Hand-over after my visit to the rental firm

They hire cleaning machines to stations, malls and exhibition halls, for weeks at a time, and can't find night staff to walk behind them. They want a self-driving floor scrubber-dryer: it wets and scrubs the floor, takes the water up again and finds its own way among the public. They would take 1,000 a year.

What they asked for:
- At least 1,800 m²/h, at no more than 1.4 m/s. From full speed it stops within 0.7 m on wet tiles, and it never drives down a stair.
- 39 litres of clean water. The dirty side should take back what one fill leaves on the floor; count on 90%.
- 1.8 hours of work per charge at 24 V. Their docks stay: two pins 318 mm apart, 286 mm above the floor, 20 A.
- It passes doors 800 mm clear and turns round in a corridor of 1,200 mm. Height up to 1,300 mm, for the vans.
- Ramps of 1 in 10 with full tanks. At most 170 kg dry, for the tail lifts.
- Stop functions to category 3 of ISO 13849-1.

The machines see a new crew every month. They get knocked against door frames, put away wet, and people step on or kick whatever sticks out at the back; reckon with 300 N. Daily care and the change of wearing parts must go without tools. One person must be able to push a dead machine away on the level.

We'd build it as usual: our own welding, machining, sheet-metal work, coating, electronics and final assembly, with outside firms for castings, forgings, extrusions, plastics, rubber, springs, printed parts, boards, drives and sensors.

**Design reasoning**

**How fast on a wet floor**

The stop sets the speed. I take a friction of 0.3, half the weight on the braked wheels and 0.1 s of delay. From 1.4 m/s that gives 1.4²/(2 × 0.3 × 9.81 × 0.5) + 0.14 = 0.81 m, which is too long. From 1.2 m/s it gives 0.61 m. But braking also shifts weight to the castor, so the top speed comes down to 1.1 m/s, and 1,800 m²/h then needs a path of at least 455 mm.

One disc of 455 doesn't fit. For the corridor I want the castor only 438 mm ahead of the drive axle, and its wheel sweeps about 68 mm round its swivel, which leaves 370. Two discs of 235 mm, side by side, scrub 466 mm. Their tracks must overlap, by 4 mm, so the centres lie 231 apart across the machine. Set level they would collide, so I stagger them by 48 mm; the centres are then 236 apart and the brushes clear each other by 1 mm.

Sensors must see further than the machine stops. Two time-of-flight sensors in the face look 45° down and meet the floor 800 mm ahead of the castor wheel, so a stair edge leaves about 150 mm to spare. A 2D lidar in a slot near the floor guards 750 mm. The 3D lidar stands above the roof, clear of the covers, with the beacon on top.

**Wheels, ramp and tipping**

I estimate 150 kg dry, so 189 kg with water. On 1 in 10, with 2% rolling resistance, the pull is 189 × 9.81 × 0.12 = 222 N. At a wheel radius of 80 mm that is 8.9 N m per wheel. Hub motors of 15 N m, with their own bearings and spring-applied brakes, cover it. A geared 300 W motor would be about 200 mm long, and there are less than 100 mm between the wheel bracket and the squeegee's arm.

Each hub shaft is clamped in a slotted bracket of 8 mm steel. I allow 650 N on a wheel, doubled for bumps, which acts 37 mm from the plate's middle: 48 N m on a section 68 mm wide just above the shaft, or 66 MPa.

Three points of support tip sooner than four. With the centre of mass about 0.45 m high and halfway between castor and axle, the machine tips sideways near 12°. At 1.1 m/s it gets there in a bend of about 0.6 m, or of 1.1 m on a ramp taken across, so the controller slows the drive in bends tighter than 1.4 m. Two small wheels behind the axle, 23 mm off the floor, catch it if it rears up.

**Brushes that float, a tail that gives way**

The brush deck is 3 mm stainless sheet on four equal links of 130 mm, which keep it level. It weighs about 20 kg, and a spring of 4.3 N/mm, pressed by 30 mm, adds 130 N. That puts 165 N on each brush; at a friction of 0.4 and a mean radius of 80 mm it takes 5.3 N m, against 10 N m from the gearmotor. The deck floats 20 mm down and 12 up. A self-locking actuator of 750 N raises it 40 mm; it lifts about 200 N.

The squeegee is 694 mm wide over its guide rollers, about 70 mm more on each side than the body, so it meets door frames first. Fixed to the chassis, it would take every knock. I let it swing 30° either way on a 20 mm king pin, with a spring to draw it back toward the middle. A second actuator lifts it by a wire rope, which is slack at work, so the blades ride on their own support wheels. About 8 kg hangs 230 mm behind the hinge and the rope pulls at 90 mm, so lifting takes 200 N. But a foot of 300 N on the raised squeegee's rear edge, 317 mm behind the hinge, adds 300 × 317 / 90 = 1,057 N. That is too much for a second unit of 750 N and for an eye bolt of 75 kg, so this actuator is rated at 1,500 N and its M8 eye bolt at 140 kg.

**Where the water can stand**

The space below 450 mm is taken by brush motors, battery, pump and blower. Both tanks therefore stand on a shelf above, one behind the other, in a welded frame of 25 × 25 × 3 mm tube. The clean tank is 358 × 248 × 459 mm inside; less belts and corners, that is about 39.7 litres. The recovery tank holds about 38, but a level probe ends the work near 30.5 and a float shuts the suction near 32. The blower pulls up to 0.15 bar, so this tank gets walls of 8 mm and belts 16 mm deep.

**Making a thousand**

Brackets, chassis, deck and flanks are laser-cut, and most are then bent; that needs no press tools, and a changed hole is only a changed file. Mild steel is powder-coated; the deck, its links and the squeegee's arm, which live in the spray, are stainless. The squeegee frame is welded from 6 mm aluminium: a cut plate and two rolled walls. A casting would save welds but needs a pattern.

The tanks are rotation-moulded in HDPE, which gives a closed hollow body with thick walls. It asks for round corners and openings cut afterwards. The covers are injection-moulded, the visor in polycarbonate and the others in ABS, 3.5 mm thick and 4.4 on the front shell. Thermoformed covers would need every window trimmed and every boss glued on. Moulding asks for draft, and for cored bosses instead of lumps.

**Current, stops and hoses**

A 24 V, 60 Ah lithium iron phosphate pack feeds an 80 A fuse, an isolator and a contactor through 16 mm² wire; the main path is sized for 68 A. Stop button, brake releases, bumper and lidar field go to a two-channel safety relay. The button cuts all drives, and the brakes close. An object in the field brings the machine down to 0.15 m/s, and the bumper then bars driving forward.

The control and power boards, computer and wheel drive sit on a rubber-mounted tray at the front. Looms are tied to slots in chassis and tray, and the deck's leads hang in slack loops. The suction hose hangs in a bow outside the rear cover, so the squeegee can drop and swing.

**Building and keeping it**

The welded chassis gets castor, bumper, squeegee arm and wheels, then the deck from below, then battery, pump and blower. The upper frame follows, with the tray and the front covers. The tanks go in from above and are strapped down; rear cover, handle, roof and side panels close it. Squeegee and brushes come last, as they're also the first to come off. Magnets hold the brushes, two knobs the squeegee and thumb screws the blades. Plain nuts on the other wearing parts would call for a spanner. So skirts and flaps have thumb screws too, in hardened nuts pressed into the deck; the guide rollers have star knobs, on studs glued into their bosses. Only the support wheels keep hexagon nuts under their knobs. The side panels pull off by hand.

**Check against the brief**

The model below still lacks the taller recovery tank, the safe stair circuit, the hand lock for the support wheels, the stronger squeegee lift and the other changes that I ask for; all must be worked out before its release.

- Output: hangs on the wet-stop test. At 1.1 m/s it's 0.466 × 1.1 × 3,600 = 1,845 m²/h on straight runs; below 1.07 m/s it's missed. That leaves 11 mm for overlap and nothing for turns; if the buyer counts those, to be asked, the path must grow. Speed: met, 1.1 m/s.
- Wet stop and stairs: to be tested at 1.1 m/s. The 0.61 m leaves out the weight that braking shifts to the castor. With it the brakes give 0.3 × 9.81 × 0.5/(1 + 0.3 × 0.45/0.438) = 1.12 m/s², so I get about 0.76 m from 1.2 m/s, which is over the 0.7 asked for and would leave only 40 mm before a stair edge. The top speed is therefore 1.1 m/s: 1.1²/(2 × 1.12) + 0.11 = 0.65 m, 150 mm before the edge.
- Clean water: met as drawn, 39.7 litres for 39, but within the moulding's scatter, so the first tanks must be measured.
- Dirty water: missed. The probe ends the work at 30.5 litres, so only 34 of the 39 are used before emptying. It must take 0.9 × 39 = 35.1, so the tank has to grow by 4.6 litres below the probe. There's room only upward: 45 mm on its 354 × 286 mm inside, which lifts roof and turret too and raises the centre of mass.
- Running time: to be tested. 1,440 Wh over 1.8 h allows 800 W on average; at full rated current the pack lasts only 0.9 h. Blower, brushes and electronics take about 350 + 265 + 96 W, which leaves 90 for driving; if that's too little, the pack must grow. The water is metered too: at the pump's full 2 l/min, even all 39 litres last only 19.5 minutes. The controller therefore runs pump and valve for 15% of the time; at 0.3 l/min, the 34 litres used before emptying last 1.9 hours. Whether that wets the floor enough has to be tested.
- Dock: pitch and height met. The contacts lie 23 mm behind the bumper's front, so the fit must be tried. The wiring is laid out for 20 A; the contacts' heating must be measured.
- Door, corridor, height: met, at 694 mm wide for 800, a turning circle of 1,080 for 1,200 and 1,149 high for 1,300, or about 1,195 with the taller recovery tank.
- Ramp: with brushes and squeegee raised, the torque is enough. Grip needs a friction of 0.24 with half the weight on the wheels; to be tested wet. Downhill in the wet the brakes keep only 1.12 − 0.98 = 0.14 m/s²: over 4 m from 1.1 m/s, so a slower descent must be worked out.
- Mass: about 150 kg, an estimate to be weighed.
- A 300 N foot on the raised squeegee: missed. The king pin stands it, with about 140 MPa against a yield of 205 when the foot is on a guide roller's rim; the 5 mm yoke is still to be worked out. A foot on the rear edge makes the rope pull about 1.26 kN; the self-locking actuator is rated at 1.5 kN and the eye bolt at 1.37 kN, and the 2 mm rope breaks above 2 kN. But the 6 mm pin above the actuator then sees about 270 MPa and yields near 240. And at 30° the rim of a guide roller stands 415 mm behind the hinge, and a foot there makes the pull 300 × 415 / 90 + 200 = 1,583 N. That takes an actuator of 2 kN, an 8 mm pin, a 3 mm rope and an M10 eye bolt for 230 kg. Handle, hoses and drain cock still need their own sums.
- Care without tools: met for daily care, brushes, blades, skirts, flaps and guide rollers; missed for the support wheels, whose hexagon nuts need a spanner. They need a lock that keeps their height when it's tightened by hand, which has to be worked out. Whether the thumb screws and star knobs stay tight has to be tested.
- Pushing by hand: to be tested. The brakes lift at each hub, and it rolls at about 40 N with water aboard. If it dies with the brushes down, they add about 130 N, and they can't drop off their hubs while they stand on the floor. A way to raise the deck by hand has to be worked out.
- Category 3: missed at stairs, where the drop sensors act only through the controller; they need two monitored channels into a safety relay with more inputs, as this one's are all in use, and perhaps other sensors. One contactor cuts the brushes; if it welds, only the controller is left, so they need a second cut-off. The rest of the circuit is laid out for it, to be assessed.
- Knocks and wet storage: to be tested; the skirts' painted steel clamp strips must become stainless.
- A thousand a year: the processes suit it; not costed.

One more weak spot is the 75 mm castor. It keeps the nose low, but it will balk at sills of more than a few millimetres from a standstill.

design.py (build123d, millimetres) builds the pieces and their assembly, and ends with product, the parts list, where each made piece names the folder of its shop programs. Part 1 of 6:

FILE: design.py
"""Autonomous floor scrubber-dryer with two disc brushes, a trailing squeegee and a lidar turret. It drives toward -Y; +X is its left."""

from functools import cache
from math import asin, cos, degrees, hypot, radians, sin, sqrt, tan

from build123d import *


SIDES = (1, -1)
UP, DOWN, FRONT, BACK, LEFT, RIGHT = (0, 0, 1), (0, 0, -1), (0, -1, 0), (0, 1, 0), (1, 0, 0), (-1, 0, 0)
ON = (Align.CENTER, Align.CENTER, Align.MIN)
UNDER = (Align.CENTER, Align.CENTER, Align.MAX)
CLEAR = {3: 3.4, 4: 4.5, 5: 5.5, 6: 6.6, 8: 9, 10: 10.5}  # clearance holes, ISO 273
PITCH = {3: 0.5, 4: 0.7, 5: 0.8, 6: 1, 8: 1.25, 10: 1.5, 16: 2}
CLINCH = {4: (5.4, 7.9), 5: (6.4, 8.7)}  # clinch nuts, hardened for stainless sheet: hole and outside
RIVET_NUT = {4: (6, 10.5, 4.5), 5: (7, 12.5, 5.5)}  # blind rivet nuts: hole, length and thread
RIVET_HEAD = 0.45  # their small head sinks into the hole's chamfer
DOWEL_GRIP = 0.02  # a pressed dowel's hole is reamed this much under size

# ---------------------------------------------------------------- sizes: covers
WALL, SHELL_WALL, DRAFT = 3.5, 4.4, 1
CORNER_R, ROOT_R, SHUT_OFF = WALL / 2, 0.9, 3  # inside corners between walls, and at the roots of ribs and bosses; the lean of edges where a mould's halves shut
SCREW_BOSS, INSERT_BOSS = (8.4, 3.4), (10.5, 6)  # outside and hole, for a thread-forming screw 4.2 and an insert M5
STUD_NECK, STUD_HOLE, STUD_STAND = 6, 12, 4  # ball studs: neck, the hole for their grommet, and the boss's height over the sheet
FLANK = (266, -300, 330)  # a point of the body's side
FLANK_OPENS, FLANK_LEANS = 0.05, 0.042  # the sides open rearward and lean in upward
BACK_Y, BACK_R = 235, 35

# Rows of a cover: height at the nose, rise rearward, front y, inset from the side, corner size, bow of the front
NOSE_Y = -495
SHELL_ROWS = [(318, 0, -486, 6, 134, 2), (332, 0, -492, 2, 135, 2), (352, 0, -495, 0, 136, 2), (668, 1.5, -495, 0, 138, 2), (735, 1.5, -491, 3, 151, 3)]
FACE_ROWS = [(690, 0, -485, 9, 146, 4), (975, 0, -483, 9, 146, 4)]
FASCIA_ROWS = [(90, 0, -495, 11, 132, 2), (122, 0, -495, 9, 132, 2), (140, 0, -491, 10, 131, 2), (375, 0, -486, 3, 133, 2)]
ROOF_ROWS = [(820, 0, -484, 11, 146, 4), (977, -0.03, -483, 9, 146, 4), (989, -0.03, -476, 17, 139, 4), (995, -0.03, -460, 34, 124, 4)]

# Outlines from the side: y, z and the corner's radius
SHELL_EDGE = [(-520, 322), (-313, 325, 45), (115, 916, 4), (68, 931, 60), (-344, 942, 30), (-408, 836, 900), (-484, 720, 8), (-520, 718)]
FACE_EDGE = [(-520, 720.5), (-477, 721), (-400, 832), (-335, 933), (-303, 935), (-346, 962), (-520, 965)]
FASCIA_EDGE = [(-520, 98), (-260, 102), (-270, 334), (-285, 361), (-312, 324, 46), (-520, 321)]
ROOF_EDGE = [(-520, 966), (-345, 963), (-300, 936), (60, 925), (116, 915), (144, 901), (200, 862), (260, 862), (260, 1010), (-520, 1010)]
PANEL_EDGE = [(-258, 105, 9), (-122, 93, 300), (15, 95, 14), (88, 221, 600), (199, 385, 160), (199, 876, 45), (140, 903, 9), (-268, 332, 50)]
FLANK_EDGE = [(-266, 112, 4), (20, 102), (130, 98, 20), (200, 232, 30), (200, 860), (143, 900), (116, 913), (-290, 352, 4), (-290, 215, 4), (-266, 198, 4)]
FLANK_WINDOW = [(-180, 235, 20), (60, 235, 20), (135, 330, 20), (135, 760, 15), (-180, 315, 20)]
FLANK_X, FLANK_T = 256, 2
WING_BEVEL = (16, 3)  # along the top edge of each wing of the shell: width and depth
TONGUE_Z, TONGUE, TONGUE_T, TONGUE_SCREW = 780, (40, 50, 100), 2, 88  # the shell's wings reach under the flanks: width, bonded and free length
TONGUE_Y = FLANK[1] + (FLANK_X + SHELL_WALL - FLANK[0] + FLANK_LEANS * (TONGUE_Z - FLANK[2])) / FLANK_OPENS
STRIPE_FOOT, STRIPE_RISE, STRIPE = (-250, 378), 54.5, (630, 19, 6)
PANEL_X, PANEL_RIM, PANEL_TOP, PANEL_BEVEL = 258.5, 267, 277, 42
DIMPLE, DIMPLE_D, DIMPLE_DEEP = (-140, 241), 52, 3
PANEL_STUDS = [(-195, 140), (-10, 140), (170, 430), (170, 835), (-65, 525)]  # y, z
SLOPE_START, SLOPE = (-26, 981), 22  # the roof falls toward the handle
REAR_X, REAR_Y, REAR_Z = 259, 201, (232, 861)

# Face, brow and fascia
EYE_X, EYE_Z, EYE_D, EYE_LINE, EYE_SPLIT = 101, 888, 87, 5, 6
EYE_Y, EYE_FLANGE, EYE_FEET, EYE_SCREWS, EYE_BOARD_D = -458, 3, 2, 52, 92
EYE_CROWN = (23.5, 19.5, 6)  # the ring's height at its inner side, middle and outer side
CHEEK_AT, CHEEK_TURN, CHEEK, CHEEK_NOSE = (136, -457, 779), 18, (48, 36), (40, 28)
CHEEK_TILT, CHEEK_PANE, CHEEK_NICHE = 45, 1.5, (20, 6)
PUPIL_Z, PUPIL_D = 778, 7
PANE, PANE_WINDOW, PANE_T = (72, 20), (68, 16), 3
MID_CAMERA_Z, SCOOP_Y, SCOOP, SCOOP_SPREAD = 701, -482, (94, 684, 719), 25  # the scoop's floor: width at its foot, from z, to z, and the lean of its ends
BROW_CAMERA_Z, BROW_Y, BROW_PANE_Y = 940, -495, -488
BROW_EDGE = [(52, 916, 8), (97, 964, 14), (97, 998, 6)]  # half of it, from the front
BROW_TRIM = [(-520, 900), (-474, 900), (-470, 972), (-455, 984), (-388, 987.5), (-388, 1020), (-520, 1020)]
BROW_CREASE_Z = 974
RECESS_Z, RECESS, RECESS_Y, RECESS_RIM_Y, LOW_CAMERA_Z = 258, (106, 60), -436, -480, 268
RECESS_RAMP = (250, 30)  # the recess's floor rises to the camera: its top, and its slope
SONAR_X, SONAR_Z, SONAR_Y, SONAR, SONAR_PITCH, CHIN = 165, 244, -468, (50, 24), 26, 9  # each dish runs on downward by the chin
CONTACT_X, CONTACT_Z, CONTACT_Y, CONTACT_D, CONTACT_CUP = 159, 286, -477, 22, (8, 1)
CONTACT_HEAD, CONTACT_CHAMFER, CONTACT_STUD, CONTACT_RELIEF = 8, 2.5, 26, 2.65
CONTACT_LUG, LUG_T = WALL + 2 + 6.8, 1.2  # the cable lug lies on the first nut, so no plastic is in its clamp
SLOT_Z, SLOT_Y, SLOT_X, SLOT_END = (132, 188), -388.5, 251, -276
PILLAR_X, PILLAR_Y = 123, -452
BUMPER_CORNER, BUMPER_R, BUMPER_Z, BUMPER, BUMPER_END, BUMPER_RIDGE = (130, -363), 120, 73, (25, 24), -322, (15, 3)

# Roof
TURRET_Y, TURRET_Z = -444, 1000
LIDAR_D, LIDAR_H = 93, 66
LIDAR_PCD, SEAT_D, SEAT_BORE, TURRET_SCREW_X = 48, 64, 24, 22
SEAT_REBATE, SEAT_CORD, BROW_STRIP = (61, 4.5), 3, (186, 9, 12)  # an O-ring and a foam strip seal the brow
SEAT_LEAD_IN = (2.5, 20)  # the cone that leads the O-ring into the brow: its depth below the lidar, and its angle, ISO 3601-2
BEACON_GAP, BEACON_PLATE, BEACON_LEGS, BEACON_PCD = 12, (105, 3), 86, 95
BEACON_GLAND, BEACON_HOLE = (17, 11), (-34, -400)  # where the beacon's lead leaves it and enters the brow
LID, LID_RIM, LID_LEDGE = (290, -296, 96), 12, 10  # width, from y, to y
LID_GAP = (2, 2.8)  # at its sides and behind it
LID_RIB, LID_RIB_X, LID_RIB_Y = (2.1, 18), (60, 91, 113, 122), (-145, 55)  # root and depth; the ribs along and across
ROOF_HOLE, ROOF_POCKET = 9, 23  # the roof has 2 of play all round each screw, under a large washer
HINGE_X, HINGE, HINGE_PITCH, HINGE_BARREL = 117, (50, 6), 30, 13
SCREEN_AT, SCREEN, BUTTONS_X, BUTTONS_AT = 200, (165, 100, 14), -200, (80, 135)  # measured down the slope
BUTTON_HOLE = 22.5  # IEC 60947-5-1
BUFFER_Z, BUFFER_TURN = 842, 35
REAR_SONAR_X, REAR_SONAR_Z, REAR_SONAR, REAR_SONAR_FLAT = 186, 258, (18, 22, 16), (24, 2)  # hole, rim and length; the flat in each corner and its depth
REAR_DROP_X, REAR_DROP_Z, REAR_DROP_PLAY = 195, 425, 0.4  # the rear drop sensors are the cheeks' units; they look over the raised squeegee and meet the floor in the tyres' tracks, 650 behind the axle

# ---------------------------------------------------------------- sizes: chassis and frame
PLATE, PLATE_R = 5, 6
CHASSIS_X, CHASSIS_Z, CHASSIS_BACK, CHASSIS_FLANGE = 244, 200, 190, 163
NOSE_Z, RISER_Y = 100, -380
FLOOR = CHASSIS_Z + PLATE
DECK_WINDOW = (90, -290, -155)
PORT_AT, PORT_D, PORT_BORE = (-150, -335), 30, 24  # where the cables from below come through
UPPER_LANE, LOWER_LANE = 208, 190
CHASSIS_TIES = {"left rear": (UPPER_LANE, 75, 0), "left middle": (UPPER_LANE, -70, 0), "left front": (UPPER_LANE, -215, 0),  # x, y, turn
                "right rear": (-UPPER_LANE, -60, 0), "right middle": (-UPPER_LANE, -140, 0), "right front": (-UPPER_LANE, -220, 0), "fore": (-108, -325, 35), "aft": (-135, 38, 90),
                "axle left": (50, -95, 90), "axle middle": (-45, -95, 90), "axle right": (-140, -95, 90), "under rear": (-LOWER_LANE, -190, 0), "under front": (-LOWER_LANE, -250, 0)}
TUBE, TUBE_WALL = 25, 3
POST_X, POST_Y, POST_TOP = 202.5, (-360, 165), (947, 845)
FOOT, FOOT_BOLTS = (54, 64), (15, 36)
RAIL_Z = (437.5, 822.5)
SHELF_Z, SHELF_T, SHELF_BAR_Y, SHELF_BACK = 450, 3, -80, 206
HANGER_Z, HANGER_T, HANGER = 400, 3, (40, 70, 130)  # width, trough, length
COVER_POST_D, POST_THREAD = 14, 10
BAR_Y, BAR_T, BAR_X, BAR_H, MID_BAR = -447, 3, (142, 188), 30, (673, 742)
LOW_BAR_Z, BAR_SCREW_X, BROW_SCREW_X, MID_STUD = 372, 125, 56, (105, 685, 730)
TRAY_Y, TRAY_T, TRAY_X, TRAY_Z, TRAY_MOUNT_X = -387.5, 2, 172, (392, 905), 150
TRAY_TIES = {"left low": (152, 408, 0), "left high": (152, 520, 0), "right low": (-152, 408, 0), "right high": (-152, 520, 0),  # x, z, turn
             "logic": (136, 555, 0), "link": (46, 595, 0), "sensors": (-130, 652, 90), "rear": (-135, 700, 90), "top": (-150, 775, 45), "beacon": (-100, 860, 0)}
BAR_TIES = {"blower": -106, "right brush": -80, "rope": -48, "deck": -22, "water": 29, "left brush": 84}
TIE_MOUNT, RAIL_MOUNTS, CROSS_MOUNTS = (19, 5), (-310, -170, -30, 110), (-135, 0, 135)  # under the shelf no tie goes round a tube: width and height; y on the right rail; x on the rear cross bar
SCANNER_Y, SCANNER, SCANNER_PLATE, SCANNER_TIE_Y = -452, (56, 25), (90, -478, -362), -392
CAMERA, CAMERA_PITCH, CAMERA_SOCKET_X = (90, 25, 30), 45, 36
HANDLE_Z, HANDLE_Y, HANDLE_D, HANDLE_R, HANDLE_THREAD = 790, 330, 20, 50, 20
HANDLE_FOOT, HANDLE_PITCH, HANDLE_POST = (94, 30), 64, (18, 14)  # the posts' diameter and thread length
DROP_X, DROP_Y, DROP_TILT, DROP_BRACKET = 150, -405, 25, (44, 23, 49)  # the near drop sensors, for starts and slow turns, meet the floor 470 ahead of the castor
DROP_SEAT, DROP_NOTCH = 15, (24, -477)  # down the bracket's slope; width and front end of their window in the slot's ceiling

# ---------------------------------------------------------------- sizes: wheels
AXLE_Y, WHEEL_D, WHEEL_W, TRACK = 10, 160, 50, 410
AXLE_D, AXLE_FLATS, AXLE_SEAT, AXLE_THREAD, AXLE_STUB = 22, 17, 7.5, 16, 34  # the flats lie on a plain seat, ahead of the thread
TOP_SPEED, TREAD_GROOVE, RELEASE = 1100, (7, 3, 2), (36, 12)  # mm/s; a groove's place, width and depth; the brake release's knob and stem
BRACKET_X, BRACKET_T, BRACKET_R, BRACKET_W = 164, 8, 10, 110
AXLE_SHOULDER = BRACKET_X + BRACKET_T - TRACK / 2
CASTOR_Y, CASTOR_D, CASTOR_W, CASTOR_TRAIL, CASTOR_TURN = -428, 75, 30, 30, -15
CASTOR_PLATE, CASTOR_HOLES = (77, 67, 4), (61.5, 51.5)
TIP_Y, TIP_D, TIP_W, TIP_GAP, TIP_BOLTS = 112, 50, 18, 23, (125, 160)  # the anti-tip wheels clear a sill of 20, and the foot of a 7 degree ramp by 10
TIP_Z = TIP_GAP + TIP_D / 2

# ---------------------------------------------------------------- sizes: brush deck
DECK_Y, DECK_Z, DECK_T, DECK_FLANGE = -219, 66, 3, 38
DECK_EDGE = [(36, -352), (60, -364), (143, -364), (243, -305), (243, -138), (150, -82)]  # half of it, from above
SKIRT_T, SKIRT_H, SKIRT_STRIP, SKIRT_SCREW_Z, SKIRT_SCREW_IN = 4, 62, (28, 2), 39, 16
BRUSH_D, BRUSH_OVERLAP, BRUSH_STAGGER, BRISTLES, BRUSH_BACK = 235, 4, 24, 28, (212, 14)  # staggered, so that their tracks overlap
BRUSH_X = (BRUSH_D - BRUSH_OVERLAP) / 2
GUTTER_R, GUTTER = 70, (16, 8)  # the ring in a brush's back that takes the water
HUB_D, HUB_PILOT, HUB_NECK, HUB_Z, HUB_PCD = 98, 50, 40, (30, 42, 50, 60), 74
HUB_TAPER = (4, 10)  # a cone on the pilot lets the brush tilt off
HUB_RECESS = (25, 9)  # washer and screw head lie within the hub, level with the brush's back
SHAFT_END = HUB_Z[0] + HUB_RECESS[1] + 1
DRIVE_PIN, MAGNET, MAGNET_SEAT = (8, 16), (15, 4), 15.25
SHAFT_D, KEY, KEY_L, KEYWAY_DEEP = 20, 6, 18, 2.8  # DIN 6885
MOTOR_D, MOTOR_H, MOTOR_PCD, MOTOR_PILOT = 90, 198, 104, 50
DECK_STROKE, DECK_FALL, DECK_RISE = 60, 20, 12  # at work the actuator stands on its outer end switch, and the deck floats down and up on its spring
DECK_LIFT = DECK_STROKE - DECK_FALL
LINK, LINK_W, LINK_T = 130, 24, 6
LINK_Y, LINK_Z, LUG_X = -355, (128, 172), 24
PIN_D, PIN_PLAY, PIN_HOLE, SMALL_PIN_D = 10, 0.06, 10.25, 6
PIN_TIP, PIN_CHAMFER, CLIP_PLAY = 3, 0.8, 0.05
TOWER_Y = LINK_Y + sqrt(LINK**2 - (DECK_LIFT / 2) ** 2)
TOWER_Z = tuple(z - DECK_LIFT / 2 for z in LINK_Z)
ACTUATOR, ACTUATOR_EYE, LIFT_Y = 165, 20, -190  # pin to pin, drawn in
CLEVIS, CLEVIS_SLOT, CLEVIS_PIN, CLEVIS_HOLE, CLEVIS_R = (36, 32, 42), (20.4, 22), 32, 6.1, 3
GUIDE_D, GUIDE_H, GUIDE_COLLAR, GUIDE_SLEEVE = 20, 10, (35, 4), 24
GUIDE_BUSH, BUSH_FLANGE = (12, 14, 9, 20), 1  # bore, outside, length and flange; the flange's thickness
SPRING_D, SPRING_WIRE, SPRING_COILS, SPRING_FITTED, SPRING_FREE = 32, 2.8, 5, 40, 70  # 4.3 N/mm: 130 N at work, 43 to 181 over the float
CLEVIS_Z = HANGER_Z - GUIDE_COLLAR[1] - SPRING_FITTED
LIFT_Z = (CLEVIS_Z - CLEVIS_PIN, CLEVIS_Z - CLEVIS_PIN - ACTUATOR - DECK_STROKE)
MANIFOLD_Y, MANIFOLD_H, FITTING, NOZZLE_L = -275, 26, (14, 20, 10), 20  # push-in fittings: diameter, reach and height of a port

# ---------------------------------------------------------------- sizes: squeegee
BLADE_SEATS = ((238, 1000), (282, 680))  # front and rear: y in the middle, radius
SQUEEGEE_X, SQUEEGEE_Z, SQUEEGEE_WALL, SQUEEGEE_LIP = 335, (16, 56, 62), 6, 5
WELD_BOSS = (22, 16, 5.5)  # outside, spigot and its length
BLADE_T, BLADE_X, BAND_T, BAND_Z = (3, 4), (326, 331), (3, 1.5), 14
BLADE_SCREW_X = (range(-190, 191, 95), range(-312, 313, 104))  # the floor drags the rear blade off its wall, so it is clamped out to its tips
ROLLER_AT, ROLLER_D, ROLLER_H, ROLLER_RECESS, EAR_Z = (303, 203), 88, 27, (52, 7.5), 70  # the rollers stand out beyond the plate and the blades
ROLLER_BORE, ROLLER_PLAY = 12, 0.2
SUPPORT_AT, SUPPORT_D, SUPPORT_TRAIL, SUPPORT_KNOB_Z = (240, 280), 35, 12, 101
SPIGOT_Y, SPIGOT_Z, SPIGOT_WALL = 260, 100, 4
CLAMP_AT = (90, 254)
SWING_Y, SWING, SWING_BOSS, TAIL, YOKE_WAIST = 100, 30, (40, 32, 34), (30, 75), 96  # the boss's outside, spigot and height
SWING_BUSH, SWING_PLAY, KING_HEAD, KING_THREAD = (20, 23, 16.5, 30), 0.4, (25, 32), 16
ARM_PIVOT, ARM_X, ARM_Z, ARM_T, ARM_LUG_X = (-30, 110), 70, 81, 4, 71.6
ARM_BRIDGE = (44, 22)  # it holds the king pin's top: its width, and its height over the arm's underside
KING_Z = ARM_Z - 1
KING_L = SWING_BOSS[2] + 2 * BUSH_FLANGE + SWING_PLAY
SWING_BOSS_Z = KING_Z - KING_L + BUSH_FLANGE
SWING_SPIGOT = SQUEEGEE_Z[2] + PLATE - SWING_BOSS_Z
ROPE_LENGTH, ROPE_STROKE, ROPE_OUT = 185, 25, 16  # its actuator: the inner end switch holds the arm 10 degrees up, and the outer leaves the rope slack
ACTUATOR_NOSE = 36  # the rope's actuator hangs on one pin, and a grommet round its nose keeps it from swinging
STOP_D, STOP_H, STOP_HOLE, STOP_SPIGOT, STOP_ALONG, ROPE_Y = 20, 20, 12, 11.8, 55, 60
CENTRING_Y, CENTRING_D, CENTRING_WIRE, CENTRING_COILS, CENTRING_FREE, ANCHOR = (-40, 36), 12, 1.6, 23, 56, (8, 12)  # 2.2 N/mm, 27 N in the middle
CENTRING_FITTED = CENTRING_Y[1] - CENTRING_Y[0] - ANCHOR[0]

# ---------------------------------------------------------------- sizes: water, air and supply
TANK_W, TANK_NECK, TANK_ROOT = 370, 34, 6
CLEAN_WALL, CLEAN_R, CLEAN_BELTS, CLEAN_BELT = 6, 20, (608, 764), (64, 24, 8)  # a belt's mouth, floor and depth
DIRTY_WALL, DIRTY_R, DIRTY_BELTS, DIRTY_BELT = 8, 16, (580, 720), (64, 28, 16)  # 0.15 bar of suction draws its sides in by 3, at 9 MPa
TANK_Z = SHELF_Z + SHELF_T
CLEAN_TANK = (-344, -84, 924)  # from y, to y, top z: 39 litres
DIRTY_TANK = (-76, 146, 900)  # 38 litres; the probe ends the work at 30.5, and the float shuts at 32
BELLY, SHOULDER = (226, 786), (97, 108, 878)  # it reaches back under the top bar: y and z; a step behind the hatch stiffens the rim: from y, to y, z
FILLER_Y, FILLER_D, FILLER_MOUTH, FILLER_HOLE = -214, 100, 82, 118  # neck, its mouth, and the hole for it in the roof's well
HATCH_Y, HATCH, HATCH_LAP, HATCH_T, GASKET_T = 8, (200, 110, 25), 10, 8, 4  # the recovery tank's opening, and its cover
SUMP_HOLE, SUMP = 13, (256, 154, 6)  # the deep part of the well: its opening, measured out from the hatch; its width, length and corners
FOAM_T, FOAM_FITTED, FOAM_W = 12, 8.5, 11  # seals under the well and pads under the straps take up the tanks' scatter
STRAP_Y, STRAP, STRAP_PLAY, STRAP_PAD = (-308, 123), (25, 2), 4, 300
OUTLET_AT, OUTLET_D, OUTLET_THREAD, BOSS_FLANGE = (135, -295), 8, (13.2, 1.337, 10), 4  # thread G1/4, ISO 228: diameter, pitch, length
STRAINER_AT, STRAINER_HEAD, STRAINER_PITCH, STRAINER_PLATE = (-20, 395), (44, 26, 32), 60, (80, 3)
BLOWER_AT, BLOWER_D, BLOWER_H, BLOWER_PCD, BLOWER_TURN = (-110, 95), 130, 175, 150, 70
PIPE_D, PIPE_WALL, PIPE_Z, GROMMET_D = 40, 2, (424, 825), 48
EXHAUST, EXHAUST_ELBOW = (115, 135), (58, 45)  # the blower's outlet: reach and height; reach and leg of the elbow that leads it outside
FLOAT_D, FLOAT_SEAT, FLOAT_REACH, FLOAT_TURN = 50, 32, 90, 20  # the ball lifts at 150 Pa; 25 l/s lose 15 Pa in the cage
FLOAT_CAGE, FLOAT_HEAD, FLOAT_SPIGOT, FLOAT_THREAD = (66, 110), 30, 12, 8
DEMISTER_T = 4  # knitted mesh over the cage; 25 l/s pass it at 1.8 m/s
FLOAT_RISE = FLOAT_CAGE[1] - (FLOAT_D + sqrt(FLOAT_D**2 - FLOAT_SEAT**2)) / 2
STRETCH, SEAL_LIP, STEM_D, STEM_HOLE = 0.025, 4, 10, 16  # rubber parts are this share smaller than what they grip
BASKET_Y, BASKET, BASKET_SOCKET = 18, (80, -30, 45), 14  # diameter, floor and rim from the inlet's axis
INLET_X, INLET_Z, ELBOW_Y, ELBOW_R = 45, 822, 280, 30
HOSE_BOW = (-82, 314, 425)  # the suction hose hangs in a bow, whose slack lets the squeegee drop and swing
DRAIN_AT, DRAIN_Z, DRAIN_D, DRAIN_THREAD = (110, 95), 388, 32, (33.2, 2.309, 18)  # thread G1, ISO 228
DRAIN_TAIL, COCK_Z, COCK_OFF, COCK = 255, 810, 32, (36, 50)  # the drain hose hangs with its cock above the water
PUMP_AT, PUMP_INLET, PUMP_TOP, VALVE_H = (85, -328), (45, 0, 60), 64, 52
BATTERY, BATTERY_Y, BATTERY_RAILS, BATTERY_POLE = (330, 170, 190), -60, 65, (130, 55, 4)
FUSE_AT, ISOLATOR_AT, ISOLATOR_BRACKET = (60, 110), (120, 226, 280), (80, 150, 320)
BOARD_T, BOARD_STAND = 1.6, 8
POWER_BOARD, CONTROL_BOARD = (270, 100, 480), (190, 100, 715)  # width, height, z
WHEEL_DRIVE, COMPUTER, CONTACTOR = (-40, 595, 130, 70, 32), (0, 850, 150, 100, 40), (95, 590, 56, 46, 40)  # x, z, width, height, depth
LOGIC_FUSE, SAFETY_RELAY = (138, 650, 50, 18, 20), (126, 728, 44, 56, 22)
PROBE_AT, PROBE_L = ((-156, -260), (-150, -30)), 400


# ---------------------------------------------------------------- features that many pieces share
def at(x, y, z, way=UP, along=None):
    """A place whose z axis points that way."""
    return Plane((x, y, z), along or (LEFT if way[0] == 0 else UP), way).location


def facing(y, x=0, z=0):
    """The plane that looks forward from y; its own axes are the robot's x and z."""
    return Plane(at(x, y, z, FRONT))


def ring(diameter, count, start=0):
    return [Rot(Z=start + 360 * k / count) * Pos(diameter / 2, 0) for k in range(count)]


def outline(points):
    """A polygon through (u, v) or, for a round corner, (u, v, radius)."""
    area = sum(a[0] * b[1] - a[1] * b[0] for a, b in zip(points, [*points[1:], points[0]]))
    face = Face(Wire.make_polygon([p[:2] for p in (points if area > 0 else points[::-1])]))
    for u, v, radius in (p for p in points if len(p) == 3):
        face = face.fillet_2d(radius, [face.vertices().sort_by_distance((u, v, 0))[0]])
    return face if face.normal_at().Z > 0 else -face


def both_sides(half):
    """The corners of a symmetric outline, from those with positive u."""
    return [*half, *((-p[0], *p[1:]) for p in reversed(half))]


def rounded(width, height, radius=None):
    """A rectangle with round corners, or with round ends if no radius is given."""
    with BuildSketch() as shape:
        if radius:
            RectangleRounded(width, height, radius)
        elif width == height:
            Circle(width / 2)
        else:
            SlotOverall(width, height)
    return shape.face()


def folded(points, thickness, radius=None):
    """The section of a bent sheet: one face runs through the points, and the metal lies to its left."""
    radius = radius or thickness
    spots = [Vector(p) for p in points]
    ways = [(b - a).normalized() for a, b in zip(spots, spots[1:])]
    near, far = [], []
    for spot, before, after in zip(spots, [ways[0], *ways], [*ways, ways[-1]]):
        other = spot + Vector(UP).cross(before + after) * (thickness / (1 + before.dot(after)))
        turn = before.cross(after).Z
        radii = ([], []) if before is after else ([radius + thickness * (turn > 0)], [radius + thickness * (turn < 0)])
        near.append((spot.X, spot.Y, *radii[0]))
        far.append((other.X, other.Y, *radii[1]))
    return outline(near + far[::-1])


def across(points, reach=400):
    """An outline seen from the side, drawn right across the robot."""
    return Solid.extrude(Plane.YZ.offset(-reach) * outline(points), (2 * reach, 0, 0))


def turned(points):
    """A solid of revolution about z from its half section (radius, z)."""
    return Solid.revolve(Plane.XZ * outline(points), 360, Axis.Z)


def pocket(floor, width, height, flare, wall=0, radius=None, depth=40):
    """A recess that widens from its floor by the angle flare; with wall, the lump that it makes on a cover's inside."""
    grow = 2 * wall * tan(radians(45 - flare / 2))
    ends = [(-wall, grow), (depth, grow + 2 * (depth + wall) * tan(radians(flare)))]
    if width == height:
        return Solid.make_cone(*((width + g) / 2 for _, g in ends), depth + wall, floor.offset(-wall))
    return Solid.make_loft([(floor.offset(z) * rounded(width + g, height + g, radius and radius + g / 2)).outer_wire() for z, g in ends], True)


def bore(places, diameter, depth):
    """Cuts a hole down the z axis of each place into the piece that is being built."""
    with Locations(*places):
        Cylinder(diameter / 2, depth, align=UNDER, mode=Mode.SUBTRACT)


def hexagon(flats, low, high, mode=Mode.ADD):
    corners = [(p.position.X, p.position.Y) for p in ring(flats / cos(radians(30)), 6)]
    extrude(Plane.XY.offset(low) * outline(corners), high - low, mode=mode)


def inside_corners(shape, turn=25, length=5):
    """The edges, over that length, at which two faces meet in a hollow corner that turns by more than that angle."""
    sides = {}
    for face in shape.faces():
        for edge in face.edges():
            sides.setdefault(edge, []).append(face.normal_at(edge @ 0.5))
    return ShapeList(edge for edge, normals in sides.items()
                     if edge.length > length and normals[0].get_angle(normals[-1]) > turn and normals[0].cross(normals[-1]).dot(edge % 0.5) < 0)


def screw_bosses(seats, room, size):
    """Adds a cored boss from each seat, down its z axis, to the wall of the cover that is being built."""
    outside, hole = size
    for seat in seats:
        foot = Plane(seat).reverse()
        starts = [(seat * spot).position for spot in ring(hole, 4, 45)]
        reaches = [min(depth for hit, _ in room.find_intersection_points(Axis(start, foot.z_dir)) if (depth := (hit - start).dot(foot.z_dir)) > 0) for start in starts]
        add(pocket(foot, outside, outside, 0.6, depth=max(reaches) + outside) & Pos(foot.z_dir * WALL / 2) * room)
        fillet(inside_corners(solid()) & edges(Select.LAST), ROOT_R)
        deep = min(reaches) - 0.3
        straight = min(10, deep - 2)
        add(turned([(0, 0), (hole / 2, 0), (hole / 2, -straight), (hole / 2 - 0.012 * (deep - straight), -deep), (0, -deep)]).moved(seat), mode=Mode.SUBTRACT)


def tie_bridges(piece, depth):
    """Cuts pairs of slots; a cable tie goes round the bridge between them."""
    for place in BRIDGES[piece].values():
        for s in SIDES:
            extrude(place * Pos(s * 6, 0) * Rot(Z=90) * rounded(10, 6), -depth, mode=Mode.SUBTRACT)


def studs(piece):
    """Adds a bought unit's terminal studs, with their nuts over the ring."""
    for kind, place in TERMINALS[piece].values():
        if kind.startswith("ring"):
            size = int(kind[-1])
            with Locations(place):
                Cylinder(size / 2, 12, align=ON)
            extrude(place * Pos(0, 0, 1.2) * outline([(p.position.X, p.position.Y) for p in ring(1.88 * size, 6, 30)]), 0.8 * size)


def sockets(piece):
    """Cuts the mouths of a bought unit's sockets."""
    for kind, place in TERMINALS[piece].values():
        if kind in PLUGS:
            width, height, depth = PLUGS[kind]
            with Locations(place):
                Box(width + 0.4, height + 0.4, depth + 0.2, align=UNDER, mode=Mode.SUBTRACT)
            with Locations(place * Pos(0, 0, -1)):  # the contacts
                Box(width - 4, 1.5, depth, align=UNDER)


# ---------------------------------------------------------------- where the units stand
SLOPE_PLANE = Plane((0, *SLOPE_START), LEFT, (0, sin(radians(SLOPE)), cos(radians(SLOPE))))
HINGE_AT = (LID[2] - SLOPE_START[0]) / cos(radians(SLOPE)) + 4
HINGES = [SLOPE_PLANE.location * Pos(s * HINGE_X, HINGE_AT) for s in SIDES]
SCREEN_PLACE = SLOPE_PLANE.location * Pos(0, SCREEN_AT)
RESET_PLACE, STOP_PLACE = (SLOPE_PLANE.location * Pos(BUTTONS_X, down) for down in BUTTONS_AT)
EYES = [at(s * EYE_X, EYE_Y, EYE_Z, FRONT, (s, 0, 0)) for s in SIDES]
CHEEKS = [Pos(s * CHEEK_AT[0], *CHEEK_AT[1:]) * Rot(Z=s * CHEEK_TURN) * at(0, 0, 0, FRONT) for s in SIDES]
SONARS = [at(s * SONAR_X, SONAR_Y, SONAR_Z, FRONT) for s in SIDES]
CONTACTS = [at(s * CONTACT_X, CONTACT_Y, CONTACT_Z, FRONT) for s in SIDES]
PUPIL = at(0, FACE_ROWS[0][2] + 5, PUPIL_Z, FRONT)
PANES = [at(0, BROW_PANE_Y, BROW_CAMERA_Z, FRONT), at(0, SCOOP_Y, MID_CAMERA_Z, FRONT)]
CAMERAS = [at(0, y, z, FRONT) for y, z in ((BAR_Y, BROW_CAMERA_Z), (BAR_Y, MID_CAMERA_Z), (RECESS_Y + 4, LOW_CAMERA_Z))]
BUFFERS = [Pos(s * (REAR_X - BACK_R), BACK_Y - BACK_R, BUFFER_Z) * Rot(Z=s * BUFFER_TURN) * at(s * BACK_R, 0, 0, (s, 0, 0)) for s in SIDES]
REAR_SONARS = [at(s * REAR_SONAR_X, BACK_Y, REAR_SONAR_Z, BACK) for s in SIDES] + [Pos(0, 0, REAR_SONAR_Z - BUFFER_Z) * buffer * Pos(0, 0, -REAR_SONAR_FLAT[1]) for buffer in BUFFERS]
REAR_DROPS = [at(s * REAR_DROP_X, BACK_Y, REAR_DROP_Z, BACK, RIGHT) for s in SIDES]
LIDAR_SCREWS, LIDAR_DOWELS = (ring(LIDAR_PCD, 4, start)[:2] for start in (45, 225))
SEAT_Z = POST_TOP[0] + TUBE + PLATE
BEACON = Pos(0, TURRET_Y, TURRET_Z + LIDAR_H + BEACON_GAP)
STUDS = [at(s * (FLANK_X + FLANK_T), y, z, (s, 0, 0)) for s in SIDES for y, z in PANEL_STUDS]
BAR_STUDS = [at(s * x, BAR_Y, z, FRONT) for x, z in ((BAR_SCREW_X, LOW_BAR_Z), MID_STUD[:2], MID_STUD[::2]) for s in SIDES]  # four for the shell, two for the visor
TONGUES = [at(s * FLANK_X, TONGUE_Y, TONGUE_Z, (s, 0, 0), (0, FLANK_OPENS, -FLANK_LEANS)) for s in SIDES]

POST_FRONT, POST_BACK, POST_SIDE = POST_Y[0] - TUBE / 2, POST_Y[1] + TUBE / 2, POST_X + TUBE / 2
FEET = [Pos(s * POST_X, y, FLOOR) * Rot(Z=turn) for y, turn in zip(POST_Y, (0, 180)) for s in SIDES]
FRAME_POSTS = [(POST_Y[1], 520), (POST_Y[1], 760), (-130, RAIL_Z[0])]
CHASSIS_POSTS = [(-160, 178), (-50, 178)]
REAR_POSTS = [(s * POST_X, z) for s in SIDES for z in (300, 720)]
LONG_POST, SHORT_POST = FLANK_X - POST_SIDE, FLANK_X - CHASSIS_X
TRAY = facing(TRAY_Y - TRAY_T).location
BOARDS = [TRAY * Pos(0, z, BOARD_STAND) for _, _, z in (POWER_BOARD, CONTROL_BOARD)]
BOARD_HOLES = [[(x, s * 44) for x in row for s in SIDES] for row in ((-129, -64, 0, 64, 129), (-89, 0, 89))]

WHEELS = [Pos(0, AXLE_Y) * Rot(Z=turn) for turn in (0, 180)]
HUBS = [side * at(TRACK / 2, 0, WHEEL_D / 2, LEFT) for side in WHEELS]
CASTOR = Pos(0, CASTOR_Y, NOSE_Z)
BRUSHES = [Pos(s * BRUSH_X, DECK_Y + s * BRUSH_STAGGER) for s in SIDES]
LINK_PINS = [(LINK_Y, z) for z in LINK_Z] + [(TOWER_Y, z) for z in TOWER_Z]
LINK_X = LUG_X + PLATE + 1
LINK_DROOP = degrees(asin(DECK_LIFT / 2 / LINK))
DECK_ACTUATOR = at(0, LIFT_Y, LIFT_Z[0], DOWN, BACK)
ROPE_ACTUATOR = at(0, ROPE_Y, HANGER_Z - CLEVIS_PIN, DOWN, RIGHT)
STOPS = [Pos(0, SWING_Y, ARM_Z) * Rot(Z=s * SWING) * at(s * (TAIL[0] + STOP_D) / 2, -STOP_ALONG, 0, DOWN) for s in SIDES]
ROLLERS = [Pos(s * ROLLER_AT[0], ROLLER_AT[1], EAR_Z) for s in SIDES]
SUPPORTS = [Pos(s * SUPPORT_AT[0], SUPPORT_AT[1]) for s in SIDES]
BLOWER_FEET = [Pos(*BLOWER_AT, FLOOR) * spot for spot in ring(BLOWER_PCD, 3, BLOWER_TURN)]
PUMP = Pos(*PUMP_AT, FLOOR)
TANK_PORTS = [at(*BLOWER_AT, TANK_Z, DOWN), at(INLET_X, DIRTY_TANK[1], INLET_Z, BACK)]
FLOAT = Pos(*BLOWER_AT, PIPE_Z[1]) * Rot(Z=FLOAT_TURN)
EXHAUST_END = at(BLOWER_AT[0], BLOWER_AT[1] + EXHAUST[0], FLOOR + 20 + EXHAUST[1], BACK)
FILLER, HATCH_PLACE = Pos(0, FILLER_Y, CLEAN_TANK[2]), Pos(0, HATCH_Y, DIRTY_TANK[2])
DRAIN = at(*DRAIN_AT, TANK_Z, DOWN)
COCK_CLIP = at(DRAIN_AT[0], BACK_Y, COCK_Z, BACK)
OUTLET = at(*OUTLET_AT, TANK_Z, DOWN)
STRAINER = at(POST_SIDE + STRAINER_PLATE[1], *STRAINER_AT, LEFT, BACK)
MANIFOLD = Pos(0, MANIFOLD_Y, DECK_Z)
NOZZLES = [brush * at(0, -GUTTER_R, DECK_Z, UP, (-s, 0, 0)) for s, brush in zip(SIDES, BRUSHES)]
HANDLE_FEET = [at(s * POST_X, BACK_Y + 1, HANDLE_Z, BACK, UP) for s in SIDES]
HANDLE_START = BACK_Y + 1 + PLATE
TIP_AXLES = [at(s * (BRACKET_X - BRACKET_T), TIP_Y, TIP_Z, (-s, 0, 0)) for s in SIDES]
BROW_TOP = Pos(0, BROW_Y, BROW_EDGE[-1][1] + 0.1) * Rot(X=DRAFT) * Pos(0, -BROW_Y)
PROBES = [Pos(*place, tank[2]) for place, tank in zip(PROBE_AT, (CLEAN_TANK, DIRTY_TANK))]
STRAP_SEATS = [Pos(0, y, z) for y, z in zip(STRAP_Y, (CLEAN_TANK[2], SHOULDER[2]))]
DROP_BRACKETS = [Pos(s * DROP_X, DROP_Y, FLOOR) for s in SIDES]
DROP_SENSORS = [bracket * Rot(X=DROP_TILT) * Pos(0, -DROP_SEAT, BAR_T) * Rot(Z=180) for bracket in DROP_BRACKETS]
ISOLATOR = at(*ISOLATOR_AT, BACK)
MOTORS = [brush * Pos(0, 0, DECK_Z) for brush in BRUSHES]
PROBE_HEADS = [probe * Pos(0, 0, SEAL_LIP) for probe in PROBES]
TIE_MOUNTS = [at(x, y, RAIL_Z[0] - TUBE / 2, DOWN, across_it) for x, y, across_it in (*((-POST_X, y, LEFT) for y in RAIL_MOUNTS), *((x, POST_Y[1], BACK) for x in CROSS_MOUNTS))]

# The copies that wires and hoses reach
PLACES = {
    **{f"{piece}-{k + 1}": place for piece, places in (("Hub motor stator", HUBS), ("Brush motor", MOTORS), ("Nozzle", NOZZLES), ("Depth camera", CAMERAS), ("Ultrasonic pair", SONARS),
                                                       ("Cheek sensor", CHEEKS + REAR_DROPS), ("Rear sonar", REAR_SONARS), ("Charging contact", CONTACTS), ("Drop sensor", DROP_SENSORS), ("Level probe", PROBE_HEADS)) for k, place in enumerate(places)},
    **{name: TRAY * Pos(*unit[:2]) for name, unit in (("Wheel drive-1", WHEEL_DRIVE), ("Computer-1", COMPUTER), ("Contactor-1", CONTACTOR), ("Logic fuse-1", LOGIC_FUSE), ("Safety relay-1", SAFETY_RELAY))},
    **dict.fromkeys(("Chassis-1", "Tray-1", "Scanner plate-1", "Bumper-1"), Location()),
    "Battery-1": Pos(0, BATTERY_Y, FLOOR), "Main fuse-1": Pos(*FUSE_AT, FLOOR), "Isolator-1": ISOLATOR, "Low bar-1": Pos(0, 0, LOW_BAR_Z),
    "Blower-1": Pos(*BLOWER_AT, FLOOR + 20), "Pump-1": PUMP, "Water valve-1": PUMP * Pos(0, 0, PUMP_TOP), "Strainer-1": STRAINER, "Manifold-1": MANIFOLD,
    "Outlet elbow-1": OUTLET * Pos(0, 0, BOSS_FLANGE + OUTLET_THREAD[2]) * Rot(Z=-65), "Actuator body-1": DECK_ACTUATOR, "Rope actuator body-1": ROPE_ACTUATOR,
    "Touchscreen-1": SCREEN_PLACE, "Stop button-1": STOP_PLACE, "Reset button-1": RESET_PLACE, "Face camera-1": PUPIL,
    "Scanner-1": Pos(0, SCANNER_Y, FLOOR), "Lidar-1": Pos(0, TURRET_Y, TURRET_Z), "Beacon base-1": BEACON * Pos(0, 0, BEACON_PLATE[1]),
}

# Tie bridges in each piece's own frame; the bundle runs along y
BRIDGES = {
    "Chassis": {name: Pos(x, y, FLOOR) * Rot(Z=turn) for name, (x, y, turn) in CHASSIS_TIES.items()},
    "Tray": {name: TRAY * Pos(x, z) * Rot(Z=turn) for name, (x, z, turn) in TRAY_TIES.items()},
    "Low bar": {name: at(x, BAR_Y + BAR_T, 0, BACK) for name, x in BAR_TIES.items()},
    "Scanner plate": {"across": Pos(0, SCANNER_TIE_Y, FLOOR + 3) * Rot(Z=90)},
}

# Sockets, studs and leads in each bought unit's own frame; a plug comes out along z, and a ring's wire leaves along x
PLUGS = {"XT60": (15.5, 8.2, 8), "MR60": (19, 8, 8), "Micro-Fit 2x5": (15.9, 6.9, 6), "Micro-Fit 2x2": (6.9, 6.9, 6), "JST XH 2": (7.3, 5.7, 5), "JST XH 3": (9.8, 5.7, 5), "JST XH 4": (12.3, 5.7, 5),
         "JST XH 9": (24.8, 5.7, 5), "Micro-Fit 2x10": (30.9, 6.9, 6), "USB-A": (16, 8, 12), "USB-C": (12, 6.5, 6.5), "RJ45": (13.5, 13, 13)}
TERMINALS = {
    "Battery": {**{pole: ("ring M8", at(BATTERY_POLE[0], s * BATTERY_POLE[1], BATTERY[2] + BATTERY_POLE[2], UP, side)) for pole, s, side in (("plus", 1, BACK), ("minus", -1, LEFT))},
                "charge": ("XT60", at(-BATTERY[0] / 2, -10, 80, RIGHT, BACK)), "CAN": ("JST XH 3", at(-BATTERY[0] / 2, -45, 60, RIGHT, BACK))},
    "Main fuse": {"in": ("ring M8", at(25.5, 0, 20)), "out": ("ring M8", at(-25.5, 0, 20, UP, BACK))},
    "Isolator": {"in": ("ring M8", at(-16, 0, -39, DOWN, RIGHT)), "out": ("ring M8", at(16, 0, -39, DOWN, FRONT))},
    "Contactor": {"in": ("ring M6", at(16, 0, CONTACTOR[4])), "tap": ("ring M6", at(16, 0, CONTACTOR[4], UP, BACK)), "out": ("ring M6", at(-16, 0, CONTACTOR[4], UP, FRONT)),
                  "coil": ("JST XH 4", at(-16, CONTACTOR[3] / 2, 26, BACK))},
    "Logic fuse": {"in": ("ring M5", at(15, 0, LOGIC_FUSE[4], UP, FRONT)), "out": ("ring M5", at(-15, 0, LOGIC_FUSE[4], UP, BACK))},
    "Safety relay": {"plug": ("Micro-Fit 2x10", at(-4, 20, SAFETY_RELAY[4])), "field": ("Micro-Fit 2x2", at(8, -18, SAFETY_RELAY[4]))},
    "Wheel drive": {"supply": ("XT60", at(0, -23, WHEEL_DRIVE[4])), "CAN": ("JST XH 9", at(24, WHEEL_DRIVE[3] / 2, 20, BACK)),
                    **{name: (kind, at(-WHEEL_DRIVE[2] / 2, y, 13, RIGHT)) for name, kind, y in
                       (("right phases", "MR60", -24), ("left phases", "MR60", -8), ("right encoder", "Micro-Fit 2x5", 10), ("left encoder", "Micro-Fit 2x5", 25))}},
    "Computer": {"supply": ("Micro-Fit 2x2", at(40, -COMPUTER[3] / 2, 30, FRONT)), "lidar": ("RJ45", at(0, COMPUTER[3] / 2, 22, BACK)),
                 **{name: ("USB-A", at(x, -COMPUTER[3] / 2, 30, FRONT)) for name, x in (("middle camera", 8), ("face camera", -18))},
                 **{name: ("USB-A", at(COMPUTER[2] / 2, y, 20, LEFT)) for name, y in (("scanner", -30), ("low camera", -12), ("screen", 10), ("top camera", 34))}},
    "Depth camera": {"USB": ("USB-C", at(CAMERA_SOCKET_X, 0, 0, DOWN))},
    "Touchscreen": {"USB": ("USB-C", at(SCREEN[0] / 2, -30, -9, LEFT, BACK))},
    "Ultrasonic pair": {"plug": ("JST XH 3", at(0, 0, -WALL - 14, DOWN))},
    "Cheek sensor": {"plug": ("JST XH 3", at(0, 0, -WALL - 12, DOWN))},
    "Rear sonar": {"plug": ("JST XH 3", at(0, 0, -REAR_SONAR[2], DOWN))},
    "Level probe": {"plug": ("JST XH 3", at(-14, 0, 7, RIGHT, BACK))},
    "Stop button": {"plug": ("JST XH 4", at(0, 0, -40, DOWN))},
    "Reset button": {"plug": ("JST XH 2", at(0, 0, -30, DOWN))},
    "Charging contact": {"stud": ("ring M8", at(0, 0, -CONTACT_LUG, DOWN, BACK))},
    "Hub motor stator": {"lead": ("lead", at(0, 0, AXLE_SHOULDER - AXLE_STUB, DOWN))},
    "Brush motor": {"lead": ("lead", at(0, 0, MOTOR_H))},
    **dict.fromkeys(("Actuator body", "Rope actuator body"), {"lead": ("lead", at(-44, 0, 14, DOWN))}),
    "Blower": {"lead": ("lead", at(-48, 0, 60, RIGHT))},
    "Pump": {"lead": ("lead", at(-105, 0, 57)), "inlet": ("fitting", at(*PUMP_INLET))},
    "Water valve": {"lead": ("lead", at(-44, 0, 21, RIGHT)), "outlet": ("fitting", at(0, 0, VALVE_H))},
    "Strainer": {port: ("fitting", at(-STRAINER_HEAD[0] / 2, y, 20, RIGHT)) for port, y in (("inlet", 7), ("outlet", -7))},
    "Manifold": {"inlet": ("fitting", at(0, 0, MANIFOLD_H)), **{hand: ("fitting", at(s * FITTING[1], 0, FITTING[2], (s, 0, 0))) for hand, s in zip(("Left", "Right"), SIDES)}},
    **dict.fromkeys(("Nozzle", "Outlet elbow"), {"port": ("fitting", at(FITTING[1], 0, FITTING[2], LEFT))}),
    "Drop sensor": {"plug": ("JST XH 3", at(0, -17, 9, FRONT))},
    "Bumper": {"lead": ("lead", at(-BUMPER_CORNER[0] - BUMPER_R, BUMPER_END - 22, BUMPER_Z + BUMPER[1] / 2, LEFT))},
    "Scanner": {name: ("lead", at(SCANNER[0] / 2, y, -6, LEFT)) for name, y in (("USB", 14), ("field", 2))},
    "Face camera": {"lead": ("lead", at(0, -9, -9, FRONT))},
    "Lidar": {"lead": ("lead", at(0, 6, 0, DOWN))},
    "Beacon base": {"lead": ("lead", Pos(*BEACON_GLAND) * Rot(Z=35) * at(0, 16, -BEACON_PLATE[1] - BEACON_GAP / 2, BACK))},
}

def deck_side(first, side):
    """The length of one of the deck's flanged edges, and the place on the floor under its middle, looking outward."""
    a, b = (Vector(side * x, y) for x, y in DECK_EDGE[first:first + 2][::side])
    way = (b - a).normalized()
    return (b - a).length, Plane((a + b) / 2, way, way.cross(Vector(UP))).location


(FLAP_L, _), (SKIRT_L, _) = deck_side(2, 1), deck_side(3, 1)
FLAPS, SKIRTS = ([deck_side(first, s)[1] for s in SIDES] for first in (2, 3))


def skirt_screws(length):
    return [Pos(s * (length / 2 - SKIRT_SCREW_IN), SKIRT_SCREW_Z, SKIRT_T + SKIRT_STRIP[1]) for s in SIDES]


def blade_screws(rear):
    """The seats of the thumb screws on the front or the rear band."""
    apex, radius = BLADE_SEATS[rear]
    out = (BLADE_T[rear] + BAND_T[rear]) * (1 if rear else -1)
    middle = (SQUEEGEE_Z[0] + SQUEEGEE_Z[1]) / 2
    return [Pos(0, apex - radius) * Rot(Z=-degrees(asin(x / radius))) * at(0, radius + out, middle, BACK if rear else FRONT) for x in BLADE_SCREW_X[rear]]


def ears(unit):
    """The two screw seats of a unit on the tray, in the unit's own frame."""
    return [Pos(s * (unit[2] / 2 - 10), s * (unit[3] / 2 + 6), 3) for s in SIDES] if unit is not COMPUTER else [Pos(s * (unit[2] / 2 - 10), -unit[3] / 2 - 6, 3) for s in SIDES]


def behind_bar(*spots):
    return [at(s * x, BAR_Y + BAR_T, z, BACK) for x, z in spots for s in SIDES]


def beyond(places, grip):
    """The places of the nuts for screws at these places."""
    return [place * at(0, 0, -grip, DOWN) for place in places]


# ---------------------------------------------------------------- fasteners: what each set holds, its standard part and its seats
# A screw with no lock nut gets thread-locking adhesive; in plastics it has a nylon patch, and thumb screws and knobs have neither.
SEATS = {
    "castor": ("Cap screw M8x20", [CASTOR * Pos(a * CASTOR_HOLES[0] / 2, b * CASTOR_HOLES[1] / 2, PLATE) for a in SIDES for b in SIDES]),
    "feet": ("Cap screw M8x20", [foot * Pos(s * FOOT_BOLTS[0], FOOT_BOLTS[1], PLATE) for foot in FEET for s in SIDES]),
    "brackets": ("Cap screw M8x16", [side * Pos(x, s * 38, FLOOR) for side in WHEELS for x in (197, 220) for s in SIDES]),
    "axle washers": ("Washer M16", [side * at(BRACKET_X, 0, WHEEL_D / 2, RIGHT) for side in WHEELS]),
    "axles": ("Lock nut M16", [side * at(BRACKET_X - 3, 0, WHEEL_D / 2, RIGHT) for side in WHEELS]),
    "tip arms": ("Cap screw M8x16", [at(s * (BRACKET_X - BRACKET_T), AXLE_Y, z, (-s, 0, 0)) for s in SIDES for z in TIP_BOLTS]),
    "handle ends": ("Cap screw M8x20", beyond(HANDLE_FEET, 0)),
    "handle": ("Cap screw M8x16", [foot * Pos(s * HANDLE_PITCH / 2, 0, PLATE) for foot in HANDLE_FEET for s in SIDES]),
    "motors": ("Button screw M6x10", [brush * spot * at(0, 0, DECK_Z - DECK_T, DOWN) for brush in BRUSHES for spot in ring(MOTOR_PCD, 4, 45)]),
    "hub washers": ("Thick washer M8", [brush * at(0, 0, HUB_Z[0] + HUB_RECESS[1], DOWN) for brush in BRUSHES]),
    "hubs": ("Button screw M8x20", [brush * at(0, 0, HUB_Z[0] + HUB_RECESS[1] - 4, DOWN) for brush in BRUSHES]),
    "skirts": ("Thumb screw M5x12", [side * seat for sides, length in ((SKIRTS, SKIRT_L), (FLAPS, FLAP_L)) for side in sides for seat in skirt_screws(length)]),
    "rope clevis": ("Cap screw M10x16", [Pos(0, ROPE_Y, HANGER_Z + HANGER_T)]),
    "swing washer": ("Large washer M10", [at(0, SWING_Y, KING_Z - KING_L, DOWN)]),
    "swing": ("Cap screw M10x16", [at(0, SWING_Y, KING_Z - KING_L - 2.5, DOWN)]),
    "rope eye": ("Nut M8", [at(0, ROPE_Y, ARM_Z, DOWN)]),
    "bands": ("Thumb screw M5x12", blade_screws(False) + blade_screws(True)),
    "roller washers": ("Large washer M8", [roller * Pos(0, 0, 20) for roller in ROLLERS]),
    "supports": ("Nut M8", [support * Pos(0, 0, EAR_Z) for support in SUPPORTS]),
    "nozzles": ("Nut M8", beyond(NOZZLES, DECK_T)),
    "manifold": ("Button screw M4x8", [MANIFOLD * Pos(0, s * 14, 4) for s in SIDES]),
    "strainer": ("Button screw M5x8", [STRAINER * Pos(s * STRAINER_PITCH / 2, 0, 4) for s in SIDES]),
    "hatch": ("Nut M8", beyond([HATCH_PLACE], -GASKET_T)),
    "cock clip": ("Button screw M5x16", [COCK_CLIP * Pos(0, 0, 5)]),
    "battery": ("Button screw M5x8", [Pos(a * (BATTERY[0] / 2 + 10), BATTERY_Y + b * BATTERY_RAILS, FLOOR + 3) for a in SIDES for b in SIDES]),
    "blower": ("Button screw M6x8", [foot * Pos(0, 0, 23) for foot in BLOWER_FEET]),
    "pump": ("Button screw M5x10", [PUMP * Pos(x, y, 4) for x, y in ((-158, 0), (72, 0))]),
    "fuse": ("Button screw M5x10", [Pos(FUSE_AT[0] + s * 48, FUSE_AT[1], FLOOR + 4) for s in SIDES]),
    "isolator": ("Button screw M5x10", [ISOLATOR * Pos(s * 26, s * 26) for s in SIDES]),
    "drop sensors": ("Button screw M4x8", [sensor * Pos(s * 16, 0, 4) for sensor in DROP_SENSORS for s in SIDES]),
    "scanner": ("Button screw M3x8", [Pos(s * 22, SCANNER_Y - 20, FLOOR + 3) for s in SIDES]),
    "cameras": ("Button screw M3x8", [camera * at(s * CAMERA_PITCH / 2, 0, -BAR_T, DOWN) for camera in CAMERAS for s in SIDES]),
    "bars": ("Button screw M5x16", [at(s * POST_X, POST_FRONT - BAR_T, z, FRONT) for z in (BROW_CAMERA_Z, MID_CAMERA_Z, LOW_BAR_Z) for s in SIDES]),
    "tray": ("Button screw M4x6", [TRAY * Pos(s * TRAY_MOUNT_X, z) for z in RAIL_Z for s in SIDES]),
    "standoffs": ("Standoff M3x10", [board * Pos(x, y, -BOARD_STAND - TRAY_T) for board, holes in zip(BOARDS, BOARD_HOLES) for x, y in holes]),
    "boards": ("Button screw M3x8", [board * Pos(x, y, BOARD_T) for board, holes in zip(BOARDS, BOARD_HOLES) for x, y in holes]),
    "units": ("Button screw M4x8", [TRAY * Pos(*unit[:2]) * seat for unit in (WHEEL_DRIVE, COMPUTER, CONTACTOR, LOGIC_FUSE, SAFETY_RELAY) for seat in ears(unit)]),
    "straps": ("Button screw M5x16", [Pos(s * POST_X, y, RAIL_Z[1] + TUBE / 2 + STRAP[1]) for y in STRAP_Y for s in SIDES]),
    "eyes": ("Tapping screw 4.2x16", [eye * at(0, s * EYE_SCREWS / 2, -EYE_FLANGE - EYE_FEET - BOARD_T, DOWN) for eye in EYES for s in SIDES]),
    "face": ("Button screw M5x10", behind_bar((BAR_SCREW_X, BROW_CAMERA_Z))),
